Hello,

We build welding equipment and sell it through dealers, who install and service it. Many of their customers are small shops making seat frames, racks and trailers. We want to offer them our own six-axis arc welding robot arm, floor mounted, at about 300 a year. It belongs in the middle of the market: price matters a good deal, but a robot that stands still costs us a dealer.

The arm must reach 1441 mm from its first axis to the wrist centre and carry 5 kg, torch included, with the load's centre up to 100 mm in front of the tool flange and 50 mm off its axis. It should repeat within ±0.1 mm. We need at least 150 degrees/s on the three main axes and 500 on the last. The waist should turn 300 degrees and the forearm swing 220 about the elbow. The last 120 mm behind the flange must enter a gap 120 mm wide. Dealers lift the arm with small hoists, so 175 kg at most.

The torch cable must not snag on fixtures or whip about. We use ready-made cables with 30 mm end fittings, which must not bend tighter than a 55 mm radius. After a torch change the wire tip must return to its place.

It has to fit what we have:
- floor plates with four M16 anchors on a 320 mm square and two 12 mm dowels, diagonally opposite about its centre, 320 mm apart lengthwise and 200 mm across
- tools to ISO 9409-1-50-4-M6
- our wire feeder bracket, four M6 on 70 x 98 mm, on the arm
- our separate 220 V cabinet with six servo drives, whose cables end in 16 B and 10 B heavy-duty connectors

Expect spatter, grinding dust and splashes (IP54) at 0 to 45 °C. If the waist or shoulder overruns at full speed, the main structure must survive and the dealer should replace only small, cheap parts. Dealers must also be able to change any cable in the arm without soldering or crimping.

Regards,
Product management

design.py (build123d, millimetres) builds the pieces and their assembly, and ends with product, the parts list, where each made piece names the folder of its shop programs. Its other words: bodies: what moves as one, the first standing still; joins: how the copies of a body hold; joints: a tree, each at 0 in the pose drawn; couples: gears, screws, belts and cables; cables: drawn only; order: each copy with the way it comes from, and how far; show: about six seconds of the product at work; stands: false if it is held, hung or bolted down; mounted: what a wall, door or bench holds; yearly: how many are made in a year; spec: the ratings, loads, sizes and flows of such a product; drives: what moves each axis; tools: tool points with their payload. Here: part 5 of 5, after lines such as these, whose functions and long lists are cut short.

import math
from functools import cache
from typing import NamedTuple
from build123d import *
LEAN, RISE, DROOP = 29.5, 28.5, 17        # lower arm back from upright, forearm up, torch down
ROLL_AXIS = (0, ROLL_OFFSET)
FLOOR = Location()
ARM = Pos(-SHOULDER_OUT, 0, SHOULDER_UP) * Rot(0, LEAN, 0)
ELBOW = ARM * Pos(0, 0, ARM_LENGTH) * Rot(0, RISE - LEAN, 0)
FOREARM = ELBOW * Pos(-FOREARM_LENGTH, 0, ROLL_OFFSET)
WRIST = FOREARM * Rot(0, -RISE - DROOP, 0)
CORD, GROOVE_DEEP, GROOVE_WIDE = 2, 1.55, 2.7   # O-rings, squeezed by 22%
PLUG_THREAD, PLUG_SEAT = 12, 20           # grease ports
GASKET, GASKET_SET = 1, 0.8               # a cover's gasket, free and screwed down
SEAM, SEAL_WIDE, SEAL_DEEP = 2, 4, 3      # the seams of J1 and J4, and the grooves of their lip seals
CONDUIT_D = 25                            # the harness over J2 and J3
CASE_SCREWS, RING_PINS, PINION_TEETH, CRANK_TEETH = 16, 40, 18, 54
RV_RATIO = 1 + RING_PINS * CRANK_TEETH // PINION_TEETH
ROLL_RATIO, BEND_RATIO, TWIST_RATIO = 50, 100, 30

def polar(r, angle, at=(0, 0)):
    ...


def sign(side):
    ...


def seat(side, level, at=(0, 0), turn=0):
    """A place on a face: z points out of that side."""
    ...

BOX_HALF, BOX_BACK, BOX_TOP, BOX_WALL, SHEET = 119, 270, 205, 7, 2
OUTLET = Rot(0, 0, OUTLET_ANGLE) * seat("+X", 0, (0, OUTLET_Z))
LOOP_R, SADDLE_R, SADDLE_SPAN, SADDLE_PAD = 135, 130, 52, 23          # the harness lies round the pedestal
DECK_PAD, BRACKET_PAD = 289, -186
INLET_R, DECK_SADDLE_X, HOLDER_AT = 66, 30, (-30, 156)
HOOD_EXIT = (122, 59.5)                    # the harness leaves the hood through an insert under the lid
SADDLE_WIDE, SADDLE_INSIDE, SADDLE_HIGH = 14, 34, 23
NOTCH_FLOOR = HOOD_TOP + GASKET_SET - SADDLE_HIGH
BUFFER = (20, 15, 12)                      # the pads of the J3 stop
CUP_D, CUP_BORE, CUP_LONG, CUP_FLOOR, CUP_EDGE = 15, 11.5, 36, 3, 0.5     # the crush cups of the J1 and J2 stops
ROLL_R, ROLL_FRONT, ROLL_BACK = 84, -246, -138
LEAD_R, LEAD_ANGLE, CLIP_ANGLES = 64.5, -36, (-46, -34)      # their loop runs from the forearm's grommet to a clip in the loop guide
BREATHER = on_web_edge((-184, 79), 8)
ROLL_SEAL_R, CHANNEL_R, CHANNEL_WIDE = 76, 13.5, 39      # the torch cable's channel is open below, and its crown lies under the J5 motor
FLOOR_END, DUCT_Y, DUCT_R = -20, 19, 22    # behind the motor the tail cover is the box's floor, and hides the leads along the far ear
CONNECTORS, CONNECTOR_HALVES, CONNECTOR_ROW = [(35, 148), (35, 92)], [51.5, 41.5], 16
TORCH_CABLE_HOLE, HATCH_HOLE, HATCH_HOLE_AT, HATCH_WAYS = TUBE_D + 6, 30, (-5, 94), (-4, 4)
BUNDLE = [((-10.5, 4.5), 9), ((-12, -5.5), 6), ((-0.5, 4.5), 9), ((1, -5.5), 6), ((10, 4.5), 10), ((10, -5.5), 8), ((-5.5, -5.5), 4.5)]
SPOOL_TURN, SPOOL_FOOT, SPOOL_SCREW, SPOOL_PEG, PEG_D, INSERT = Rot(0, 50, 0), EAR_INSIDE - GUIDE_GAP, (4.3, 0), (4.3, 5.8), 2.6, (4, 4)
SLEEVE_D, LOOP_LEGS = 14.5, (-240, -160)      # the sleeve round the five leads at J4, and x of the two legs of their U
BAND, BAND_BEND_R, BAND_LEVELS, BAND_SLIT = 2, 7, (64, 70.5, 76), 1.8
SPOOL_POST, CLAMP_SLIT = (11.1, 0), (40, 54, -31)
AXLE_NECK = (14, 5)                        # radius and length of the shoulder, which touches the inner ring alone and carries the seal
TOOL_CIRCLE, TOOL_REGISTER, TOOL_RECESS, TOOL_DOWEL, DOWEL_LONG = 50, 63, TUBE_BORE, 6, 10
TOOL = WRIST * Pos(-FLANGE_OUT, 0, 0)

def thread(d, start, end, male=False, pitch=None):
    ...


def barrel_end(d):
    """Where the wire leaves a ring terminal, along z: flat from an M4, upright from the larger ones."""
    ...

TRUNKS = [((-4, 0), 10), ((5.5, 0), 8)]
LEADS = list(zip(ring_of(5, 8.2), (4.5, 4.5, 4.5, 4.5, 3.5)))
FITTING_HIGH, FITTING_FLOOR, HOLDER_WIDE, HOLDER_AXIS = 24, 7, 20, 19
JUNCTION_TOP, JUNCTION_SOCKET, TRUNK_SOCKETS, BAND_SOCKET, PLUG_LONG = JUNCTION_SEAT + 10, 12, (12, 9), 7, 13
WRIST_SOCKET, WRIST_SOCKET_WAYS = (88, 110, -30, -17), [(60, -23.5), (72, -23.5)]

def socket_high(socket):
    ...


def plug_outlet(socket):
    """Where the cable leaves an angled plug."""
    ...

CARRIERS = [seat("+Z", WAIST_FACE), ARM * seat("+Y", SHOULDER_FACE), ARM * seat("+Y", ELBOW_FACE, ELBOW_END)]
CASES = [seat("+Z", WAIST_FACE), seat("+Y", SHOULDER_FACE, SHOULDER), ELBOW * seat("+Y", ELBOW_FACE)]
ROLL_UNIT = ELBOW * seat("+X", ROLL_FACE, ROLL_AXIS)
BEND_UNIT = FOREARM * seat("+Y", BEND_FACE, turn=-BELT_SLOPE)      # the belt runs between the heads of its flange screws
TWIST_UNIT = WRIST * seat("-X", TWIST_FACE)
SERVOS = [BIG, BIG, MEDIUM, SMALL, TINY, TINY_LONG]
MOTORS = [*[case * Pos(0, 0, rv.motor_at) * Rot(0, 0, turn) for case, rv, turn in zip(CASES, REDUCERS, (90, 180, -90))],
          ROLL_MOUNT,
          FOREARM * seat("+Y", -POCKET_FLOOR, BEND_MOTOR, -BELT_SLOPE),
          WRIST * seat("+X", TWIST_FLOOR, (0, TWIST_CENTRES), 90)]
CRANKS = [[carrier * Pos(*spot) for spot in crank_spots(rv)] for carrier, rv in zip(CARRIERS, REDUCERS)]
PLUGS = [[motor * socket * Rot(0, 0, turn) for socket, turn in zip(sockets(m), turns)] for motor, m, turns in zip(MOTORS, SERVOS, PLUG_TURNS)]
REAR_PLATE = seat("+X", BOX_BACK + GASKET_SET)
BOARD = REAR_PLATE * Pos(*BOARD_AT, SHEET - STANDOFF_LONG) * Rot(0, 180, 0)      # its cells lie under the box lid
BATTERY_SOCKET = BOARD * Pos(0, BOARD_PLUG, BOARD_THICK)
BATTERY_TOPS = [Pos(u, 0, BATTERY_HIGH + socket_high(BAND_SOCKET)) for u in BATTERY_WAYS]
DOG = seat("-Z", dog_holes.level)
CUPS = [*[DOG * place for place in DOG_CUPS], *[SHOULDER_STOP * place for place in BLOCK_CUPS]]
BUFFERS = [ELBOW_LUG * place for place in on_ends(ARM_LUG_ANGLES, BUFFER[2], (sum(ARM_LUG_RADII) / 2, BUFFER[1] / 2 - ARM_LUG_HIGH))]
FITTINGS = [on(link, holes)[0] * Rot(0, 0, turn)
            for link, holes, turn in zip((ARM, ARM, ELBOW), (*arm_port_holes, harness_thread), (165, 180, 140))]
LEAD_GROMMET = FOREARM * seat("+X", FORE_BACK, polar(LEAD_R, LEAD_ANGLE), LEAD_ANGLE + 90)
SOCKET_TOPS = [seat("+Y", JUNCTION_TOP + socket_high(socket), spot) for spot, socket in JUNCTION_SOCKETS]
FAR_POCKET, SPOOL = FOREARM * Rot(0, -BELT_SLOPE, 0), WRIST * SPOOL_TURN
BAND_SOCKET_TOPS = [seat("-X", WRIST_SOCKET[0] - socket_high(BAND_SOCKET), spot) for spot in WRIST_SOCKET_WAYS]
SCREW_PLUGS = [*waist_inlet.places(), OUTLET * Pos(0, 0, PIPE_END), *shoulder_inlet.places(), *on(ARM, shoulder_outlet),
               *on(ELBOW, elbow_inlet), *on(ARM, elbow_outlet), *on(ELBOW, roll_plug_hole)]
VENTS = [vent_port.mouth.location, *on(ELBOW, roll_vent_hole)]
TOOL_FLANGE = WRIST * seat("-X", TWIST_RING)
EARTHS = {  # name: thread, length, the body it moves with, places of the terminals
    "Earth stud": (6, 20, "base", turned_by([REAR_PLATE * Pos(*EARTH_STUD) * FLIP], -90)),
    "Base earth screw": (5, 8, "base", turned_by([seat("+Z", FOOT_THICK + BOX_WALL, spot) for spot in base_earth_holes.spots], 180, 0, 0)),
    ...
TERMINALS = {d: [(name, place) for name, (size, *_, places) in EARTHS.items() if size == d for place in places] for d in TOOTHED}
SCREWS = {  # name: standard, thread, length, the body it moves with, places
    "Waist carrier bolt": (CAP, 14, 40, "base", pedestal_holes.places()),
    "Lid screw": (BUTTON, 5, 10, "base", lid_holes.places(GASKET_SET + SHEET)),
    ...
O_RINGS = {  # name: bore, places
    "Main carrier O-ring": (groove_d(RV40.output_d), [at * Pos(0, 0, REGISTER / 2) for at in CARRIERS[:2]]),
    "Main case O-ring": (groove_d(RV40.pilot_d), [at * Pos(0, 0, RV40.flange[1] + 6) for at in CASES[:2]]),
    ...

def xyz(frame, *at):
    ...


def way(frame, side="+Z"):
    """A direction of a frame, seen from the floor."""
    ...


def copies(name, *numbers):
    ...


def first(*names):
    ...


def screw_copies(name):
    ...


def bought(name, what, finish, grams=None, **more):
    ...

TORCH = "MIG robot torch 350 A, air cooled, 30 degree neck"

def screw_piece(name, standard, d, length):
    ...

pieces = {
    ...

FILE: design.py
    **bought("Roll seal", f"axial lip seal {2 * ROLL_SEAL_R}", "black rubber", 11, material="rubber NBR"),
    **bought("Bend seal", f"axial lip seal {2 * AXLE_NECK[0]}", "black rubber", 2, material="rubber NBR"),
    **bought("Vent", "pressure vent M16 x 1.5", "nickel", 30, threads=[thread(16, (0, 0, 0), (0, 0, -9), True)]),
    **bought("Conduit cap", "conduit fitting M32 x 1.5 with blanking cap", "#1b1b1c plastic", 70, material="PA6",
             threads=[thread(32, (0, 0, 0), (0, 0, -8), True)]),
    **bought("Screw plug", "screw plug M12 x 1.5 with NBR seal", "zinc steel", 11, threads=[thread(PLUG_THREAD, (0, 0, 0), (0, 0, -8), True)]),
    **bought("Shoulder washer", "hardened washer ISO 7092 14", "zinc steel", 5),
    **bought("Elbow washer", "hardened washer ISO 7092 10", "zinc steel", 2),
    **bought("Cable insert", "split cable insert, seven ways", "black rubber", 8, material="rubber NBR"),
    **bought("Deck plug", "rubber stopper 7", "white rubber", 1, material="silicone"),
    **bought("Pin hole stopper", "rubber stopper 6", "white rubber", 1, material="silicone"),
    **bought("Breather", "membrane breather M12 x 1.5", "#1b1b1c plastic", 1, material="PA6", threads=[thread(12, (0, 0, 0), (0, 0, -7), True)]),
    **bought("Stop buffer", "natural polyurethane buffer pad {} x {} x {}, 95 Shore A".format(*BUFFER), "white rubber", 4, material="TPU"),
    **bought("Elbow grommet", f"split cable grommet {HATCH_HOLE}, two ways", "black rubber", 5, material="rubber NBR"),
    **bought("Lead grommet", "split cable grommet, oval, five ways", "black rubber", 4, material="rubber NBR"),
    **bought("Pipe grommet", "grommet 16", "black rubber", 1, material="rubber NBR"),
    **bought("Membrane grommet", f"membrane grommet {TORCH_CABLE_HOLE}", "black rubber", 6, material="rubber NBR"),
    **bought("Torch body", TORCH, "#1b1b1c plastic", 420), **bought("Torch collar", TORCH, "#262b30 plastic", 30),
    **bought("Neck nut", TORCH, "copper", 70),
    **bought("Torch neck", TORCH, "#1b1b1c plastic", 130), **bought("Nozzle holder", TORCH, "copper", 55),
    **bought("Contact tip", TORCH, "copper", 15),
    **bought("Gas nozzle", TORCH, "nickel", 50),
    **{name: {"bought": f"ORING {bore}x{CORD}", "material": "rubber NBR"} for name, (bore, _) in O_RINGS.items()},
    **{name: piece for name, (standard, d, length, *_) in SCREWS.items() for piece in screw_piece(name, standard, d, length).values()},
}

AXES = ["waist", "shoulder", "elbow", "roll", "bend", "twist"]
LINKS = ["base", "turret", "lower arm", "elbow", "forearm", "wrist", "tool"]
MOTOR_NAMES = [("Main motor", 1), ("Main motor", 2), ("Elbow motor", 1), ("Roll motor", 1), ("Wrist motor", 1), ("Twist motor", 1)]
MOTOR_LINKS = ["turret", "turret", "elbow", "elbow", "forearm", "wrist"]
STATORS = [[f"{name}{part}-{k}" for part in ("", " stator", " brake", " encoder")] for name, k in MOTOR_NAMES]
ROTOR_COPIES = [f"{name} rotor-{k}" for name, k in MOTOR_NAMES]
PLUG_COPIES = [*[[f"M23 plug-{k}", f"M17 encoder plug-{k}"] for k in (1, 2)], first("M17 plug", "M12 encoder plug"),
               *[[f"M12 plug-{k}", f"Small plug-{k}"] for k in (1, 2, 3)]]
ON_ROTORS = ["Large pinion-1", "Large pinion-2", "Small pinion-1", "Roll motor pulley-1", "Wrist pulley-1", "Wrist pulley-2"]
ON_INPUTS = ["Roll pulley-1", "Bend pulley-1", "Twist pulley-1"]
CYCLOID_NAMES = [("Main", 1), ("Main", 2), ("Elbow", 1)]
CASE_COPIES, CARRIER_COPIES = ([[f"{size} reducer {part}-{k}", f"{size} {part} O-ring-{k}"] for size, k in CYCLOID_NAMES]
                               for part in ("case", "carrier"))
CRANK_COPIES = [copies(f"{size} reducer crank", 2 * k - 1, 2 * k) for size, k in CYCLOID_NAMES]
MOTOR_SEALS = [f"{size} motor O-ring-{k}" for size, k in CYCLOID_NAMES]
BOLT_SEALS = [copies(f"{size} bolt O-ring", *range(6 * k - 5, 6 * k + 1)) for size, k in CYCLOID_NAMES]
SHOULDER_WASHERS, ELBOW_WASHERS = (copies(f"{joint} washer", *range(1, 7)) for joint in ("Shoulder", "Elbow"))
STOPPERS = copies("Deck plug", 1, 2, 3, 4)
CARRIER_LINKS = ["base", "lower arm", "lower arm"]
TORCH_COPIES = first("Torch body", "Torch collar", "Neck nut", "Torch neck", "Nozzle holder", "Contact tip", "Gas nozzle")
JUNCTION_PLUGS, SLIDE_DOWELS = copies("Junction plug", 1, 2, 3, 4), copies("Slide dowel", 1, 2) + copies("Slide diamond pin", 1, 2)
CLINCH_NUTS, STANDOFFS = copies("Clinch nut", *range(1, 9)), copies("Standoff", 1, 2, 3, 4)
TRUNK_PLUGS, BAND_PLUGS = first("Power trunk plug", "Signal trunk plug"), copies("Band plug", 1, 2)
TERMINAL_COPIES = {name: [f"{kind} terminal-{k + 1}" for kind, d in (("Flat", 4), ("Ring", 5), ("Stud", 6))
                          for k, (owner, _) in enumerate(TERMINALS[d]) if owner == name] for name in EARTHS}

bodies = {
    "base": first("Base") + CARRIER_COPIES[0],
    "turret": first("Turret", "Hood lid", "Hood gasket", "Waist stop dog", "Conduit holder") + ["Cable saddle-2"] + copies("Cable insert", 2, 3)
    + copies("Crush cup", 1, 2) + copies("Screw plug", 1, 3) + STOPPERS + CASE_COPIES[0] + CASE_COPIES[1] + MOTOR_SEALS[:2],
    "lower arm": first("Lower arm", "Shoulder stop", "Elbow stop lug", "Stop dowel")
    + copies("Crush cup", 3, 4) + copies("Stop sleeve", 3, 4) + copies("Stop buffer", 1, 2)
    + copies("Conduit fitting", 1, 2) + copies("Screw plug", 4, 6) + CARRIER_COPIES[1] + CARRIER_COPIES[2] + BOLT_SEALS[1] + BOLT_SEALS[2]
    + SHOULDER_WASHERS + ELBOW_WASHERS,
    "elbow": first("Elbow housing", "Elbow stop pad", "Conduit cap", "Breather", "Junction", "Roll motor hatch", "Hatch gasket", "Elbow grommet",
                   "Loop guide", "Roll motor bridge", "Roll motor plate", "Roll belt", "Roll reducer ring", "Roll cover", "Roll gasket",
                   "Membrane grommet")
    + ["Stop dowel-2", "Conduit fitting-3", "Screw plug-5", "Screw plug-7", "Vent-2", MOTOR_SEALS[2]] + JUNCTION_PLUGS + TRUNK_PLUGS + CASE_COPIES[2],
    "forearm": first("Forearm", "Roll reducer flange", "Guide tube", "Roll seal", "Wrist motor plate", "Bend belt", "Bend reducer flange",
                     "Stub axle", "Bend seal", "Bearing inner ring", "Pin hole stopper", "Lead grommet", "Band clamp", "Wrist socket")
    + BAND_PLUGS + copies("Forearm cover", 1, 2) + copies("Forearm gasket", 1, 2),
    "wrist": first("Wrist body", "Bend reducer ring", "Bearing outer ring", "Wrist cap", "Tail cover", "Twist belt", "Twist liner",
                   "Twist reducer flange", "Lead spool", "Spool insert", "Cap dowel", "Bend dowel") + ["Wrist motor plate-2"],
    "tool": first("Twist reducer ring", "Tool flange", "Ring dowel", "Tool dowel", "Torch mount", "Torch slide", "Torch clamp", "Key pin")
    + SLIDE_DOWELS + TORCH_COPIES,
    **{f"{axis} rotor": [rotor, wheel] for axis, rotor, wheel in zip(AXES, ROTOR_COPIES, ON_ROTORS)},
    **{f"{axis} crank {k + 1}": [crank] for axis, cranks in zip(AXES, CRANK_COPIES) for k, crank in enumerate(cranks)},
    **{f"{axis} input": [f"{axis.title()} wave generator-1", wheel] for axis, wheel in zip(AXES[3:], ON_INPUTS)},
}
for link, stator, plugs in zip(MOTOR_LINKS, STATORS, PLUG_COPIES):
    bodies[link] += stator + plugs
for name, (*_, link, _) in SCREWS.items():
    bodies[link] += screw_copies(name) + TERMINAL_COPIES.get(name, [])
bodies["bend input"] += first("End washer")


def hinge(name, parent, child, place, limits=None):
    return {"name": name, "type": "hinge", "on": parent, "moves": child, "at": xyz(place, 0, 0, 0), "axis": way(place),
            **({"range": limits} if limits else {})}


# J5 goes less far up than down, since the J6 motor's box would meet the forearm's hump
JOINT_PLACES = [CASES[0], CASES[1], CASES[2], ROLL_UNIT, BEND_UNIT, TWIST_UNIT]
RANGES = [(-162.5, 162.5, 0), (-135, 71.5, LEAN), (-83, 170, RISE - LEAN), (-180, 180, 0), (-130, 105, -RISE - DROOP), (-360, 360, 0)]
joints = [
    *[hinge(axis, parent, child, place, [low - drawn, high - drawn])
      for axis, parent, child, place, (low, high, drawn) in zip(AXES, LINKS, LINKS[1:], JOINT_PLACES, RANGES)],
    *[hinge(f"{axis} rotor", link, f"{axis} rotor", place) for axis, link, place in zip(AXES, MOTOR_LINKS, MOTORS)],
    *[hinge(f"{axis} crank {k + 1}", link, f"{axis} crank {k + 1}", place) for axis, link, places in zip(AXES, CARRIER_LINKS, CRANKS)
      for k, place in enumerate(places)],
    *[hinge(f"{axis} input", link, f"{axis} input", place) for axis, link, place in zip(AXES[3:], MOTOR_LINKS[3:], JOINT_PLACES[3:])],
]
couples = [
    *[{"follows": f"{axis} crank {k + 1}", "drive": axis, "ratio": turn * RING_PINS, "between": [crank, output[0]], "unit": True}
      for axis, turn, cranks, output in zip(AXES, (1, -1, 1), CRANK_COPIES, (CASE_COPIES[0], CARRIER_COPIES[1], CASE_COPIES[2]))
      for k, crank in enumerate(cranks)],
    *[{"follows": f"{axis} rotor", "drive": f"{axis} crank 1", "ratio": -RV_RATIO / RING_PINS, "between": [wheel, cranks[0]], "planet": True}
      for axis, wheel, cranks in zip(AXES, ON_ROTORS, CRANK_COPIES)],
    *[{"follows": f"{axis} input", "drive": axis, "ratio": ratio,
       "between": [f"{axis.title()} wave generator-1", f"{axis.title()} reducer {output}-1"], "unit": True}
      for axis, ratio, output in zip(AXES[3:], (-ROLL_RATIO, -BEND_RATIO, TWIST_RATIO + 1), ("flange", "ring", "ring"))],
    *[{"follows": f"{axis} rotor", "drive": f"{axis} input", "between": [small, large], "belt": f"{axis.title()} belt-1"}
      for axis, small, large in zip(AXES[3:], ON_ROTORS[3:], ON_INPUTS)],
]

# Rated and peak N m at the joint: the lesser of the reducer's rating and the motor's torque through ratio and losses; degrees a second.
# At these speeds the motors run at 3530, 3530, 3730, 5500, 6000 and 5890 rpm. Through its belt the J4 motor gives 1.24 N m and the J6 motor 0.88;
# the ratings take 0.78 and 0.42 of that, which leaves each 0.46 for a drag of about 0.3, since no lip seal rubs on the fast shafts.
RATINGS = [(412, 1029, 175), (412, 1029, 175), (167, 412, 185), (39, 98, 330), (22, 57, 360), (13, 34, 600)]
drives = [{"joint": axis, "by": [stator[1], rotor], "rated": rated, "peak": peak, "speed": speed, "brake": True}
          for axis, stator, rotor, (rated, peak, speed) in zip(AXES, STATORS, ROTOR_COPIES, RATINGS)]

joins = [
    *[[copy, "Connector plate-1", "press"] for copy in CLINCH_NUTS + STANDOFFS],
    *[[copy, "Elbow stop lug-1", "glue"] for copy in copies("Stop buffer", 1, 2)],
    *[[f"Stop sleeve-{k + 1}", stop, "press"] for k, stop in enumerate(2 * first("Waist stop lug") + 2 * first("Shoulder stop"))],
    *[[f"Stop dowel-{k + 1}", stop, "press"] for k, stop in enumerate(first("Elbow stop lug", "Elbow stop pad"))],
    *[[*first(rubber, seat), "press"]
      for rubber, seat in (("Waist seal", "Base"), ("Pipe grommet", "Base"), ("Lead grommet", "Forearm"), ("Elbow grommet", "Roll motor hatch"),
                           ("Membrane grommet", "Roll cover"), ("Roll seal", "Forearm"), ("Pin hole stopper", "Forearm"), ("Bend seal", "Stub axle"))],
    *[[copy, "Turret-1", "press"] for copy in STOPPERS],
    ["Battery socket-1", "Battery board-1", "press"],
    ["Bearing inner ring-1", "Stub axle-1", "press"], ["Spool insert-1", "Tail cover-1", "press"],
    *[[copy, "Wrist body-1", "press"] for copy in first("Twist liner", "Cap dowel", "Bend dowel")],
    ["Ring dowel-1", "Tool flange-1", "press"], ["Tool dowel-1", "Torch mount-1", "press"], ["Key pin-1", "Torch clamp-1", "press"],
    *[[copy, "Torch slide-1", "press"] for copy in SLIDE_DOWELS],
    ["Torch clamp-1", "Torch body-1", "clamp"],
]


# ---------------------------------------------------------------- order of assembly
def put(names, frame=None, side="+Z", travel=30):
    return {"put": names, **({"from": way(frame, side), "travel": travel} if frame is not None else {})}


def fasten(*names):
    return [put(screw_copies(name), SCREWS[name][4][0], "+Z", SCREWS[name][2] + 2) for name in names]


def earthed(*names):
    return [step for name in names for step in (put(TERMINAL_COPIES[name], SCREWS[name][4][0], "+Z", 15), *fasten(name))]


def group(name, *steps):
    return {"group": name, "steps": list(steps)}


def wound(*names):
    """Belts are looped over their pulleys, and O-rings stretched into their grooves"""
    return [{"put": [name], "in_place": "wound"} for name in names]


def plug_in(k):
    return [put([name], place, "+Z", socket_high(socket) + 2) for name, place, socket in zip(PLUG_COPIES[k], PLUGS[k], SERVOS[k].sockets)]

def cycloid_drive(k):
    """Reducer and motor go into their housing from its two sides."""
    axis, title, case = AXES[k], AXES[k].title(), CASES[k]
    return [group(f"{axis} reducer", put([CASE_COPIES[k][0], CARRIER_COPIES[k][0], *CRANK_COPIES[k]]),
                  *wound(CASE_COPIES[k][1], CARRIER_COPIES[k][1])),
            put([f"@{axis} reducer"], case, "-Z", 90), *fasten(f"{title} case screw"),
            group(f"{axis} motor", put([*STATORS[k], ROTOR_COPIES[k]]), put([MOTOR_SEALS[k]], case, "-Z", 70),
                  put([ON_ROTORS[k]], case, "-Z", 60), *fasten(f"{title} pinion screw")),
            put([f"@{axis} motor"], case, "+Z", 280 if k == 0 else 170), *fasten(f"{title} motor screw"), *plug_in(k)]


def belt_motor(k, motor_plate):
    title = AXES[k].title()
    return [put([*STATORS[k], ROTOR_COPIES[k]]), put([motor_plate], MOTORS[k], "-Z", 40), *fasten(f"{title} motor screw"),
            put([ON_ROTORS[k]], MOTORS[k], "-Z", 25), *[put([copy], place, "+Z", 8) for copy, place in
                                                       zip(screw_copies(f"{title} motor set screw"), SCREWS[f"{title} motor set screw"][4])]]


def wave_unit(title):
    return put(first(f"{title} reducer flange", f"{title} reducer ring", f"{title} wave generator"))


def buffers(*numbers):
    return [put([f"Stop buffer-{k}"], BUFFERS[k - 1], "+Z", 6) for k in numbers]


def cups(axis, *numbers):
    """Each cup goes on with its screw, from its own side."""
    return [put([copy], CUPS[k - 1], "+Z", travel) for n, k in enumerate(numbers)
            for copy, travel in ((f"Crush cup-{k}", 10), (f"{axis} cup screw-{n + 1}", CUP_LONG + 8))]


def screw_plugs(*numbers):
    return [put([f"Screw plug-{k}"], SCREW_PLUGS[k - 1], "+Z", 12) for k in numbers]


def bolt_seals(k):
    return put(BOLT_SEALS[k], CARRIERS[k], "+Z", 10)


def pinned(stop, frame, side, dowels):
    """A stop gets its dowels, and goes onto its link from that side."""
    behind = ("-" if sign(side) > 0 else "+") + side[1]
    return [group(stop.lower(), put(first(stop)), put(dowels, frame, behind, 12)), put(["@" + stop.lower()], frame, side)]


def covered(cover, gasket, frame, side="+Z", travel=30):
    return [put([gasket], frame, side, travel), put([cover], frame, side, travel)]


order = [
    put(first("Base")), put(first("Cable insert"), FLOOR, "+Z", 210), {"put": first("Cable saddle"), "path": [[0, 0, 130], [0, -10, 0], [0, 0, 80]]},
    *fasten("Base saddle screw"), *earthed("Base earth screw"), bolt_seals(0),
    put(first("Pipe grommet"), OUTLET, "+Z", 12), put(first("Grease pipe"), OUTLET, "+Z", 115), *screw_plugs(2), put(first("Waist seal"), FLOOR, "+Z", 10),
    put(first("Vent"), VENTS[0]), *pinned("Waist stop lug", FLOOR, "-X", copies("Stop sleeve", 1, 2)), *fasten("Stop lug screw"),
    group("turret", put(first("Turret")), *cycloid_drive(0), put(first("Waist stop dog"), DOG), *fasten("Stop dog screw"), *cups("Waist", 1, 2)),
    put(["@turret"], FLOOR, "+Z", 110), *fasten("Waist carrier bolt"), put(STOPPERS, FLOOR, "+Z", 15),
    *cycloid_drive(1), *screw_plugs(1, 3), *earthed("Turret earth screw"),
    group("lower arm", put(first("Lower arm")), *pinned("Shoulder stop", ARM, "+Y", copies("Stop sleeve", 3, 4)),
          *pinned("Elbow stop lug", ARM, "+Y", ["Stop dowel-1"]), *fasten("Shoulder stop screw", "Elbow lug screw"),
          *cups("Shoulder", 3, 4), *buffers(1, 2), *earthed("Arm earth screw"),
          put(copies("Conduit fitting", 1, 2), ARM, "+Y", 12), bolt_seals(1), bolt_seals(2)),
    put(["@lower arm"], ARM, "-Y", 80), put(SHOULDER_WASHERS, ARM, "-Y"), *fasten("Shoulder carrier bolt"), *screw_plugs(4),
    group("elbow", put(first("Elbow housing")), *cycloid_drive(2), *pinned("Elbow stop pad", ELBOW, "-Y", ["Stop dowel-2"]), *fasten("Stop pad screw"),
          put(first("Conduit cap"), ELBOW, "-Y"), put(first("Breather"), ELBOW * BREATHER.location),
          {"put": first("Junction"), "path": [[0, 1, 0], [-70 * v for v in way(ELBOW, "+X")], [0, 90, 0]]},
          *fasten("Junction screw"), *earthed("Inner earth screw", "Elbow earth screw"),
          {"put": TRUNK_PLUGS[1:], "path": [[0, 8, 0], [12 * v for v in way(ELBOW, "+X")], [0, 65, 0]]}, put(TRUNK_PLUGS[:1], ELBOW, "+Y", 70),
          put(["Conduit fitting-3"], ELBOW, "+Y", 12), *screw_plugs(5)),
    put(["@elbow"], ARM, "+Y", 60), put(ELBOW_WASHERS, ARM, "-Y"), *fasten("Elbow carrier bolt"), *screw_plugs(6),
    # The forearm's harness is drawn from the far pocket through the root, junction plugs first. Its sleeve is clipped into the loop guide,
    # and the guide goes into the elbow ahead of the forearm; to change that harness the forearm comes off again, and no plug does.
    put(first("Loop guide"), ROLL_UNIT, "-Z", 110), *fasten("Loop guide screw"),
    group("forearm", put(first("Forearm")), put(first("Guide tube", "Roll seal", "Lead grommet"), ROLL_UNIT),
          group("roll reducer", wave_unit("Roll")), put(["@roll reducer"], ROLL_UNIT, "+Z", 130), *fasten("Roll flange screw")),
    put(["@forearm"], ROLL_UNIT, "-Z", 130), *fasten("Roll ring screw"),
    put(first("Roll pulley"), ROLL_UNIT, "+Z", 220), *fasten("Roll pulley screw"), *screw_plugs(7),
    group("roll motor", *belt_motor(3, "Roll motor plate-1"), put(first("Roll motor bridge"), ELBOW, "+Y"), *fasten("Roll bridge screw")),
    {"put": ["@roll motor"], "path": [[0, 12, 0], [5 * v for v in way(ELBOW, "+X")], [0, 105, 0]]},
    *wound("Roll belt-1"), *fasten("Roll tension screw"), *plug_in(3), put(JUNCTION_PLUGS, ELBOW, "+Y", 70),
    *covered("Roll motor hatch-1", "Hatch gasket-1", ELBOW, "+Y"), *fasten("Hatch screw"), put(first("Elbow grommet"), ELBOW, "+Y", 10),
    *covered("Roll cover-1", "Roll gasket-1", ROLL_UNIT), *fasten("Roll cover screw"), put(["Vent-2"], VENTS[1]),
    put(first("Membrane grommet"), ROLL_UNIT, "+Z", 15),
    # The J6 belt is hung on the motor's pulley, the reducer's pulley is pushed into it, and the motor is drawn up and locked last.
    group("wrist", put(first("Wrist body")), put(first("Twist liner", "Cap dowel"), WRIST, "-X", 50), put(first("Bend dowel"), WRIST, "-Y", 20),
          group("twist motor", *belt_motor(5, "Wrist motor plate-2")), put(["@twist motor"], WRIST, "-X", 150), *wound("Twist belt-1"),
          group("twist reducer", wave_unit("Twist"), put(first("Twist pulley"), TWIST_UNIT, "-Z"), *fasten("Twist pulley screw")),
          put(["@twist reducer"], WRIST, "-X", 70), *fasten("Twist flange screw", "Twist tension screw"),
          put(first("Wrist cap"), WRIST, "-X", 40), *fasten("Wrist cap screw", "Nose screw", "Wrist plug"), *plug_in(5),
          *earthed("Wrist earth screw")),
    put(["@wrist"], FOREARM, "-X", 160),
    group("bend reducer", wave_unit("Bend"), put(first("Bend pulley"), BEND_UNIT, "-Z", 20), put(first("End washer"), BEND_UNIT, "-Z", 10),
          *fasten("Bend pulley screw")),
    put(["@bend reducer"], FOREARM, "-Y", 50), *fasten("Bend flange screw"), put(screw_copies("Bend ring screw"), FOREARM, "+Y", 125),
    group("stub axle", put(first("Stub axle")), put(first("Bend seal"), FOREARM, "-Y", 20),
          put(first("Bearing inner ring", "Bearing outer ring"), FOREARM, "-Y", 12)),
    put(["@stub axle"], FOREARM, "+Y", 50), *fasten("Axle screw"), put(first("Pin hole stopper"), FOREARM, "+Y", 50),
    # The wrist's three bands go out through the stub axle and the spool one after the other, slim plugs first, and are wound on.
    group("tail cover", put(first("Tail cover")), put(first("Spool insert"), WRIST, "+Y", 8)), put(["@tail cover"], WRIST, "+X", 80), *fasten("Tail screw"),
    put(first("Lead spool"), FOREARM, "+Y", 65), put(first("Spool screw"), FOREARM, "+Y", 65),
    put(first("Band clamp", "Wrist socket"), FOREARM, "+Y"), *fasten("Band screw"), put(BAND_PLUGS, FAR_POCKET, "-X", 6), *earthed("Forearm earth screw"),
    group("bend motor", *belt_motor(4, "Wrist motor plate-1")), put(["@bend motor"], FOREARM, "-Y", 140), *wound("Bend belt-1"),
    *fasten("Bend tension screw"), *plug_in(4),
    *covered("Forearm cover-1", "Forearm gasket-1", FOREARM, "-Y"), *covered("Forearm cover-2", "Forearm gasket-2", FOREARM, "+Y"),
    *fasten("Near cover screw", "Far cover screw"),
    put(copies("Cable insert", 2, 3) + first("Conduit holder"), FLOOR), put(["Cable saddle-2"], FLOOR), *fasten("Deck saddle screw", "Holder screw"),
    *covered("Hood lid-1", "Hood gasket-1", FLOOR), *fasten("Hood screw"),
    put(first("Box lid gasket"), FLOOR, "+X", 90), put(first("Box lid"), FLOOR, "+X", 90), *fasten("Lid screw"),
    group("rear plate", put(first("Connector plate")), put(CLINCH_NUTS, REAR_PLATE, "-Z", 6), put(STANDOFFS, REAR_PLATE, "+Z", 14),
          put(first("Base connector", "Signal connector"), REAR_PLATE), *fasten("Connector screw"), *earthed("Earth stud"),
          put(first("Earth nut"), REAR_PLATE),
          group("battery board", put(first("Battery board")), put(first("Battery socket"), BOARD, "+Z", 6)),
          put(["@battery board"], BOARD), *fasten("Board screw"), put(copies("Battery plug", 1, 2, 3), BOARD, "+Z", 6)),
    *covered("@rear plate", "Connector gasket-1", REAR_PLATE, "+Z", 40), *fasten("Rear plate screw"),
    group("tool flange", put(first("Tool flange")), put(first("Ring dowel"), TOOL_FLANGE, "-Z", 12)),
    put(["@tool flange"], TOOL_FLANGE), *fasten("Tool flange screw"),
    group("torch mount", put(first("Torch mount")), put(first("Tool dowel"), TOOL_FLANGE, "-Z", 12)),
    put(["@torch mount"], TOOL_FLANGE), *fasten("Tool screw"),
    group("torch holder", put(first("Torch slide")), put(SLIDE_DOWELS, TOOL, "+Z", 10),
          group("torch clamp", put(first("Torch clamp")), put(first("Key pin"), TOOL, "-Z", 20)), put(["@torch clamp"], TOOL), *fasten("Clamp foot screw")),
    put(["@torch holder"], TOOL, "-Z", 20), *fasten("Slide screw"), put(TORCH_COPIES, TOOL, "-X", 80), *fasten("Pinch screw"),
]

# ---------------------------------------------------------------- cables
FRAMES = {"base": FLOOR, "turret": FLOOR, "lower arm": ARM, "elbow": ELBOW, "forearm": FOREARM, "wrist": WRIST}
REAR_INSIDE, LOOP_TOP = BOX_BACK + GASKET_SET, 228
INSERT_X = REAR_INSIDE + SHEET - 10
POWER, SIGNAL, EARTH, CONDUIT = "#1b1b1c rubber", "#55585c rubber", "#7fb02a rubber", "#1b1b1c plastic"


def via(link, *corners):
    return [(link, (FRAMES[link] * Pos(corner)).position) for corner in corners]


def on_axis(link, place, *heights):
    return [(link, (place * Pos(0, 0, height)).position) for height in heights]


def into_plug(axis, k, straight):
    """The last straight of a cable, into the power plug (0) or the encoder plug (1) of that axis's motor."""
    return on_axis(MOTOR_LINKS[axis], PLUGS[axis][k] * Pos(plug_outlet(SERVOS[axis].sockets[k])) * Rot(0, 90, 0), straight, 0)


def at_screw(name, *straights, copy=0):
    """Corners in line with the terminal under an earth screw, so far beyond its barrel."""
    d, _, link, places = EARTHS[name]
    return on_axis(link, places[copy] * barrel_end(d), *straights)


def bent(corners, radius):
    """Runs straight from corner to corner, and takes each one on an arc of up to that radius: the links, spots and headings of a run."""
    spots = [spot for _, spot in corners]
    legs = [b - a for a, b in zip(spots, spots[1:])]
    heads = [leg.normalized() for leg in legs]
    bends = [0, *(math.tan(math.radians(a.get_angle(b)) / 2) for a, b in zip(heads, heads[1:])), 0]
    room = [0.98 * leg.length / max(a + b, 1e-6) for leg, a, b in zip(legs, bends, bends[1:])]
    run = [(*corners[0], heads[0])]
    for (link, spot), came, goes, bend, before, after in zip(corners[1:], heads, heads[1:], bends[1:], room, room[1:]):
        r = min(radius, before, after)
        middle = spot + (goes - came).normalized() * r * (math.hypot(1, bend) - 1)
        arc = [(link, spot - came * r * bend, came), (link, middle, (came + goes).normalized()), (link, spot + goes * r * bend, goes)]
        run += arc if bend > 0.3 else arc[::2] if bend > 0.1 else arc[1:2]
    return [*run, (*corners[-1], heads[-1])]


def abreast(run, start, at):
    """One cable of a bundle that follows that run; at: its place in the grommet or fitting that the run starts from."""
    shift, moved = (start * Pos(at)).position - start.position, []
    for (_, _, came), (link, spot, head) in zip(run[:1] + run, run):
        shift = shift - (came + head) * shift.dot(head) / (1 + came.dot(head))
        moved.append((link, spot + shift, head))
    return moved


def back(run):
    return [(link, spot, -head) for link, spot, head in reversed(run)]


def onward(run, straight, corners, radius):
    """A run, a straight beyond its end, and further corners."""
    link, spot, head = run[-1]
    return run + bent([(link, spot), (link, spot + head * straight), *corners], radius)[1:]


def cable(d, finish, *runs, diameters=5):
    """Each run is bent already, or given by its corners, which are taken on arcs of up to so many diameters."""
    through = [step for run in runs for step in (run if len(run[0]) == 3 else bent(run, diameters * d))]
    return {"d": d, "finish": finish, "through": [[link, [round(v, 1) for v in spot], [round(v, 3) for v in head]] for link, spot, head in through]}


def over_deck(connector, out, up):
    """From a connector under the base's saddle, round the pedestal in a U that rolls as J1 turns, out of the hood and under the turret's saddle.
    out, up: the cable's place in the bundle."""
    (y, z), r, x = CONNECTORS[connector], LOOP_R + out, HOOD_EXIT[0] + out
    low, hood, deck = (level + SADDLE_HIGH / 2 + up for level in (SADDLE_PAD, NOTCH_FLOOR, DECK_PAD))
    lower = [(*polar(r + 4, angle), height + up) for angle, height in ((135, 32), (165, 36))] + [(*polar(r - 2, 200 - up / 3), 52 + up)]
    upper = [(*polar(r - 2, 200 - up / 3), 180 - up)] + [(*polar(r + 3, angle), height - up)
                                                         for angle, height in ((165, 214), (130, LOOP_TOP), (95, LOOP_TOP), (60, LOOP_TOP))]
    return (via("base", (INSERT_X, y + out, z), (215, y + out, z), (*polar(r + 12, 32), 44 + up),
                (45 + out / 2, SADDLE_R + out, low), (-45 - out / 3, SADDLE_R + out, low), *lower)
            + via("turret", *upper, (x, 58, LOOP_TOP - up), (x, -34 - up, LOOP_TOP - up), (x, -34 - up, hood), (x, 92 + out / 2, hood),
                  (x - 30, r, deck), (DECK_SADDLE_X - SADDLE_WIDE / 2, r, deck)))


def beyond_saddle(connector, k, x, *corners):
    """Cable k of the bundle, straight on from the turret's saddle as far as x, and then by those corners."""
    (out, up), _ = BUNDLE[k]
    return over_deck(connector, out, up)[:-1] + via("turret", (x, LOOP_R + out, DECK_PAD + SADDLE_HIGH / 2 + up), *corners)


# The conduits arch behind the lower arm, 0.9 and 0.7 m long, which is enough for their joints' stops.
HOLDER_END, ARCH_R = seat("-X", HOLDER_AT[0] + HOLDER_WIDE / 2, (HOLDER_AT[1], DECK_PAD + HOLDER_AXIS), 90), 90
SHOULDER_ARCH = bent(on_axis("turret", HOLDER_END, 0, 185) + via("turret", (85, 220, 720), (95, 60, 805))
                     + on_axis("lower arm", FITTINGS[0], 115, FITTING_FLOOR), ARCH_R)
ELBOW_ARCH = bent(on_axis("lower arm", FITTINGS[1], FITTING_FLOOR, 90) + via("elbow", (260, 180, -110), (125, 205, 25))
                  + on_axis("elbow", FITTINGS[2], 120, FITTING_FLOOR), ARCH_R)
TRUNK_WAY = (SHOULDER_ARCH + bent(on_axis("lower arm", FITTINGS[0], -8, -55) + on_axis("lower arm", FITTINGS[1], -54, -8), 45) + ELBOW_ARCH
             + bent(on_axis("elbow", FITTINGS[2], -7, -8), 0)[1:])


def from_socket(k, straight):
    return on_axis("elbow", ELBOW * SOCKET_TOPS[k], PLUG_LONG, PLUG_LONG + straight)


def trunk(k):
    """Through the shoulder's conduit, up the inside of the lower arm, and through the elbow's conduit to its plug on the junction."""
    at, d = TRUNKS[k]
    return cable(d, (POWER, SIGNAL)[k], over_deck(k, *BUNDLE[4 + k][0]), onward(abreast(TRUNK_WAY, HOLDER_END, at), 8, from_socket(4 + k, 8)[::-1], 50))


def bond(arch, start, angle, before, after):
    """An earth wire that is tied along a conduit, between the corners to its two screws."""
    tied = abreast(arch, start, polar((CONDUIT_D + 4.5) / 2, angle))[2:-2]
    return cable(4.5, EARTH, onward(back(onward(back(tied), 18, before[::-1], 18)), 20, after, 18))


def to_elbow_motor(k, turn_at):
    x, z = HATCH_HOLE_AT[0] + HATCH_WAYS[1 - k], HATCH_HOLE_AT[1]
    return via("elbow", (x, JUNCTION_TOP, z), (x, turn_at, z)) + into_plug(2, k, 28)


def round_roll():
    """The U round the J4 reducer, stepped out on the cylinder that it lies on: from the forearm's grommet in two set bends onto the front leg,
    on to the fold, and back along the rear leg to the clip. The fold is tightest where it runs along the axis, so that it bends evenly in space."""
    (front, rear), x = LOOP_LEGS, ROLL_FRONT - SEAM + 1
    swing = math.degrees(math.acos(1 - (x + TIED_R - front) / 2 / TIED_R))
    tied = [(-45, TIED_R), (-45, TIED_R), (-swing, TIED_R), (swing, TIED_R)]
    slopes = [math.radians(a + 7.5) for a in range(0, 180, 15)]
    fold = [1 / math.sqrt(1 - (FOLD_R / LEAD_R * math.cos(a) ** 2) ** 2) for a in slopes]
    scale = (rear - front) / sum(2 * r * math.sin(a) * math.sin(slopes[0]) for r, a in zip(fold, slopes))
    angle, slope, run = LEAD_ANGLE, 90, []

    def mark(link):
        frame = ELBOW * Pos(x, *ROLL_AXIS) * Rot(angle, 0, 0) * Pos(0, LEAD_R, 0) * Rot(0, slope, 0)
        run.append((link, frame.position, Vector(way(frame))))

    def arcs(link, turns):
        nonlocal angle, slope, x
        for turn, r in turns:
            along, across = polar(2 * r * math.sin(math.radians(abs(turn) / 2)), slope + turn / 2)
            angle, slope, x = angle + math.degrees(along / LEAD_R), slope + turn, x + across
            mark(link)

    def leg(link, end):
        nonlocal angle
        for angle in [angle + (end - angle) * k / 5 for k in range(1, 6)]:
            mark(link)

    mark("forearm")
    arcs("forearm", tied)
    leg("forearm", FOLD_AT)
    arcs("elbow", [(15, scale * r) for r in fold])
    leg("elbow", CLIP_ANGLES[0])
    return run


# The wrist's five leads cross J4 in a greased, braided sleeve, in a U 80 wide whose fold runs from 14 to 194 degrees as J4 turns. The bundle bends
# on 38 there and its innermost lead on 7.5 diameters; it doesn't twist. Beyond both ends of the U it lies still: a moulded boot sets its front bends.
FOLD_AT, FOLD_R, TIED_R = 104, 38, 19
ROLL_LOOP = round_roll()
TO_JUNCTION = onward(ROLL_LOOP, TIED_R + 0.5, via("elbow", (-112, 30, 157), (-62, 28, 154)), TIED_R)
TO_POCKET = bent(on_axis("forearm", LEAD_GROMMET, 1, -18) + via("forearm", (262, 54, 27), (226, 57, 42), (212, 57, 42)), 22)


def to_forearm(k, start, straight):
    """Lead k of five, from its first corners in the elbow, and a straight into the bundle, to the forearm's far pocket."""
    at, _ = LEADS[k]
    return back(onward(abreast(TO_JUNCTION, LEAD_GROMMET, at), straight, start[::-1], 18))[:-1] + abreast(TO_POCKET, LEAD_GROMMET, at)


def in_pocket(*corners):
    """Corners in the far pocket: along the belt from the J5 axis, across it, and y."""
    return [("forearm", (FAR_POCKET * Pos(u, y, v)).position) for u, v, y in corners]


def into_socket(k, straight):
    y, v = WRIST_SOCKET_WAYS[k]
    return in_pocket((WRIST_SOCKET[1] + straight, v, y), (WRIST_SOCKET[1], v, y))


def in_duct(*corners):
    return via("wrist", *[(x, (DUCT_Y + SPOOL_FOOT) / 2, z) for x, z in corners])


# The coil is 295 long. It can be wound from 520 to 830 degrees, and J5 uses 565 to 800 of that; the bands bend on 9 thicknesses or more, and don't twist.
COIL_SWEEP, COIL_RADII, BAND_WAYS = 650, (SPOOL_POST[0] + BAND_BEND_R, 33.5), (-0.5, -3, -5.5)


def band(k, start, end):
    """Band k of three: by its first corners down the tail cover's duct, up the spool, round its post and the coil, and through the clamp to its last."""
    y, u, (inner, outer), (enters, _, v) = BAND_LEVELS[k], BAND_WAYS[k], COIL_RADII, CLAMP_SLIT
    behind = (inner - u) * math.tan(math.asin(BAND_BEND_R / (SPOOL_POST[0] - u)))
    spool = [("wrist", (SPOOL * Pos(corner)).position) for corner in ((u, (DUCT_Y + SPOOL_FOOT) / 2, 0), (u, y, 0), (inner, y, -behind), (inner, y, 0))]
    slant = math.degrees((outer - inner) / math.radians(COIL_SWEEP))
    coil = [("wrist" if 2 * a < COIL_SWEEP else "forearm", place.position, Vector(way(place))) for a in range(25, COIL_SWEEP + 1, 25)
            for r in [inner + (outer - inner) * a / COIL_SWEEP] for place in [SPOOL * Rot(0, -a, 0) * Pos(r, y, 0) * Rot(0, slant / r, 0)]]
    return cable(BAND, (POWER, SIGNAL, EARTH)[k], bent(start + spool, BAND_BEND_R), coil, bent(in_pocket((enters, v, y)) + end, BAND_BEND_R))


def into_band_plug(k):
    _, leaves, v = CLAMP_SLIT
    return in_pocket((leaves + 4, v, BAND_LEVELS[k])) + on_axis("forearm", FAR_POCKET * BAND_SOCKET_TOPS[k], PLUG_LONG + 4, PLUG_LONG)


def battery_lead(n, k):
    """The battery cores of encoder cable k of the bundle, from that cable's end at the Han 10 B to way n of the battery board's socket."""
    start = on_axis("base", BATTERY_SOCKET * BATTERY_TOPS[n], PLUG_LONG, PLUG_LONG + 14 + 4 * n)
    x, y, z = start[1][1].X, CONNECTORS[1][0] + BUNDLE[k][0][0], CONNECTORS[1][1] - 9
    return cable(2.5, SIGNAL, start + via("base", (x, y, z), (INSERT_X, y, z)))


# The cabinet stands apart; its cables end at the base's two connectors. Its two-channel stop circuit, with the stop buttons
# and the pendant's enabling switch, takes the torque off all six drives and lets the brakes close. Each drive trips on its motor's overload.
# Rails:  drives 1 to 6   0 to 220 V three-phase, from the cabinet's servo drives, by the Han 16 B (40 A contacts for J1 and J2, 16 A for the rest)
#         brakes          24 V, 2.6 A in all, from the cabinet's supply through a relay for each axis, by the Han 16 B
#         encoders        5 V, 0.9 A in all, with an RS-485 pair each, from the drives, by the Han 10 B
#         backup          3.6 V, 0.3 mA, from the battery board, by a plug for each of the three encoder cables in the base
#         earth           4 mm2 from the Han 16 B to the base, from there to the rear plate's stud, and across J1, J2 and J3, where it is tied
#                         to the conduits; 2.5 mm2 inside, across J4 and J5. Each wire's end has a locked screw of its own, on bare metal,
#                         and each power cable an earth core. Cable ties are left out
# Motors: J1, J2   6 A, 18 A peak, brake 0.6 A       own power cable 4 x 1.5 + 2 x 0.5 mm2, 28 A plug; own encoder cable 6 x 0.2 mm2
#         J3       3 A, 9 A peak, brake 0.5 A        power trunk, junction, lead 4 x 0.75 + 2 x 0.25 mm2, 14 A plug; signal trunk, junction, lead
#         J4       1.5 A, 4.5 A peak, brake 0.3 A    power trunk, junction, lead 6 x 0.3 mm2, 8 A plug; signal trunk, junction, encoder lead
#         J5       1 A, 3 A peak, brake 0.3 A        as J4, with an 8 A plug at both ends, on round the J4 reducer
#         J6       1.6 A, 4.8 A peak, brake 0.3 A    as J5 to the wrist's socket; from there two flat bands of 6 cores, with plugs at both ends
cables = [
    cable(9, POWER, beyond_saddle(0, 0, -58, (-58, 104, 368)) + into_plug(0, 0, 28)),
    cable(6, SIGNAL, beyond_saddle(1, 1, -70, (-72, 98, 390)) + into_plug(0, 1, 42), diameters=8),
    cable(9, POWER, beyond_saddle(0, 2, -50, (-150, 108, 345), (-276, 102, 378)) + into_plug(1, 0, 92)),
    cable(6, SIGNAL, beyond_saddle(1, 3, -50, (-160, 122, 345), (-266, 118, 376), (-277, 124, 418)) + into_plug(1, 1, 40)),
    trunk(0), trunk(1),
    cable(CONDUIT_D, CONDUIT, SHOULDER_ARCH), cable(CONDUIT_D, CONDUIT, ELBOW_ARCH),
    cable(6, POWER, to_elbow_motor(0, 72)),
    cable(6, SIGNAL, to_elbow_motor(1, 130)),
    cable(4.5, POWER, via("elbow", (22, JUNCTION_TOP, 98), (22, 38, 100)) + into_plug(3, 0, 23)),
    cable(4.5, SIGNAL, via("elbow", (22, JUNCTION_TOP, 106), (22, 40, 106)) + into_plug(3, 1, 28)),
    cable(SLEEVE_D, CONDUIT, ROLL_LOOP),
    cable(4.5, POWER, onward(to_forearm(1, from_socket(1, 19), 25), 9, into_plug(4, 0, 31), 20)),
    cable(4.5, SIGNAL, onward(to_forearm(0, from_socket(0, 18), 35), 28, into_plug(4, 1, 5), 20)),
    cable(4.5, POWER, onward(to_forearm(3, from_socket(3, 30), 18), 7, via("forearm", (185, 60, 26)) + into_socket(0, 68), 20)),
    cable(4.5, SIGNAL, onward(to_forearm(2, from_socket(2, 17), 21), 8, via("forearm", (167, 65, 29)) + into_socket(1, 33), 20)),
    band(0, into_plug(5, 0, 8)[::-1] + in_duct((4, 22)), into_band_plug(0)),
    band(1, into_plug(5, 1, 6)[::-1] + via("wrist", (2, 12, 29)) + in_duct((-3, 22)), into_band_plug(1)),
    band(2, at_screw("Wrist earth screw", 0, 8) + via("wrist", (18, 2, 30), (-9, 4, 26)) + in_duct((-9, 23)),
         in_pocket((CLAMP_SLIT[1] + 9, CLAMP_SLIT[2], BAND_LEVELS[2]), (63, -15, BAND_LEVELS[2])) + at_screw("Forearm earth screw", 8, 0, copy=1)),
    *[battery_lead(n, k) for n, k in enumerate((1, 3, 5))],
    cable(4.5, EARTH, via("base", (INSERT_X, 72, CONNECTORS[0][1]), (232, 72, CONNECTORS[0][1])) + at_screw("Base earth screw", 0, copy=2)),
    cable(4.5, EARTH, at_screw("Earth stud", 0) + at_screw("Base earth screw", 25, 0, copy=1)),
    cable(4.5, EARTH, at_screw("Base earth screw", 0, 22) + via("base", (180, 14, 44))
          + beyond_saddle(1, 6, -40, (-120, 96, 302), (-128, 100, 385))[2:] + at_screw("Turret earth screw", 20, 0), diameters=10),
    bond(SHOULDER_ARCH, HOLDER_END, 120, at_screw("Turret earth screw", 0, 34, copy=1) + via("turret", (-82, 136, 392), (-54, 134, 344)),
         at_screw("Arm earth screw", 12, 0)),
    bond(ELBOW_ARCH, FITTINGS[1], 320, at_screw("Arm earth screw", 0, 20, copy=1), at_screw("Elbow earth screw", 30, 0)),
    cable(3.5, EARTH, onward(to_forearm(4, at_screw("Inner earth screw", 0, 35), 7), 28,
                             via("forearm", (169, 80, 60)) + at_screw("Forearm earth screw", 14, 0), 20)),
]

product = {
    "name": "Six-axis arc welding robot, 5 kg, 1441 mm",
    "yearly": 300,
    "pieces": pieces,
    "bodies": bodies,
    "joins": joins,
    "joints": joints,
    "couples": couples,
    "drives": drives,
    # Power source, wire feeder and torch cable belong to the welding set. A torch cable with fittings of 30 has a way of 37 to itself, from the roll cover
    # to the torch, and bends on 65 or more over all of J5. A feeder's weight on the elbow's lands counts against the load on J2
    "tools": [{"on": "Tool flange-1", "at": xyz(TOOL, 0, 0, 0), "payload_kg": 5}],
    "cables": cables,
    "order": order,
    "show": [{"move": {"waist": 30, "shoulder": -50, "elbow": -12, "bend": 10}, "seconds": 1.5},
             {"move": {"waist": -30}, "seconds": 2.5, "steady": True},
             {"move": {"waist": 0, "shoulder": 0, "elbow": 0, "roll": 180, "bend": 40, "twist": -180}, "seconds": 1.5},
             {"move": {"roll": 0, "bend": 0, "twist": 0}, "seconds": 1}],
    "stands": False,
    "mounted": ["Base-1"],
    "spec": {"grams": 156500, "volts": 220, "ip": 54, "mates": [["Tool flange-1", f"PCD {TOOL_CIRCLE}"]],
             "flows": [{"of": "grease", "bar": 0.3, "in": xyz(inlet, 0, 0, -10), "out": xyz(outlet, 0, 0, -10), "bore": 3}
                       for inlet, outlet in zip(SCREW_PLUGS[0:6:2], SCREW_PLUGS[1:6:2])]},
}
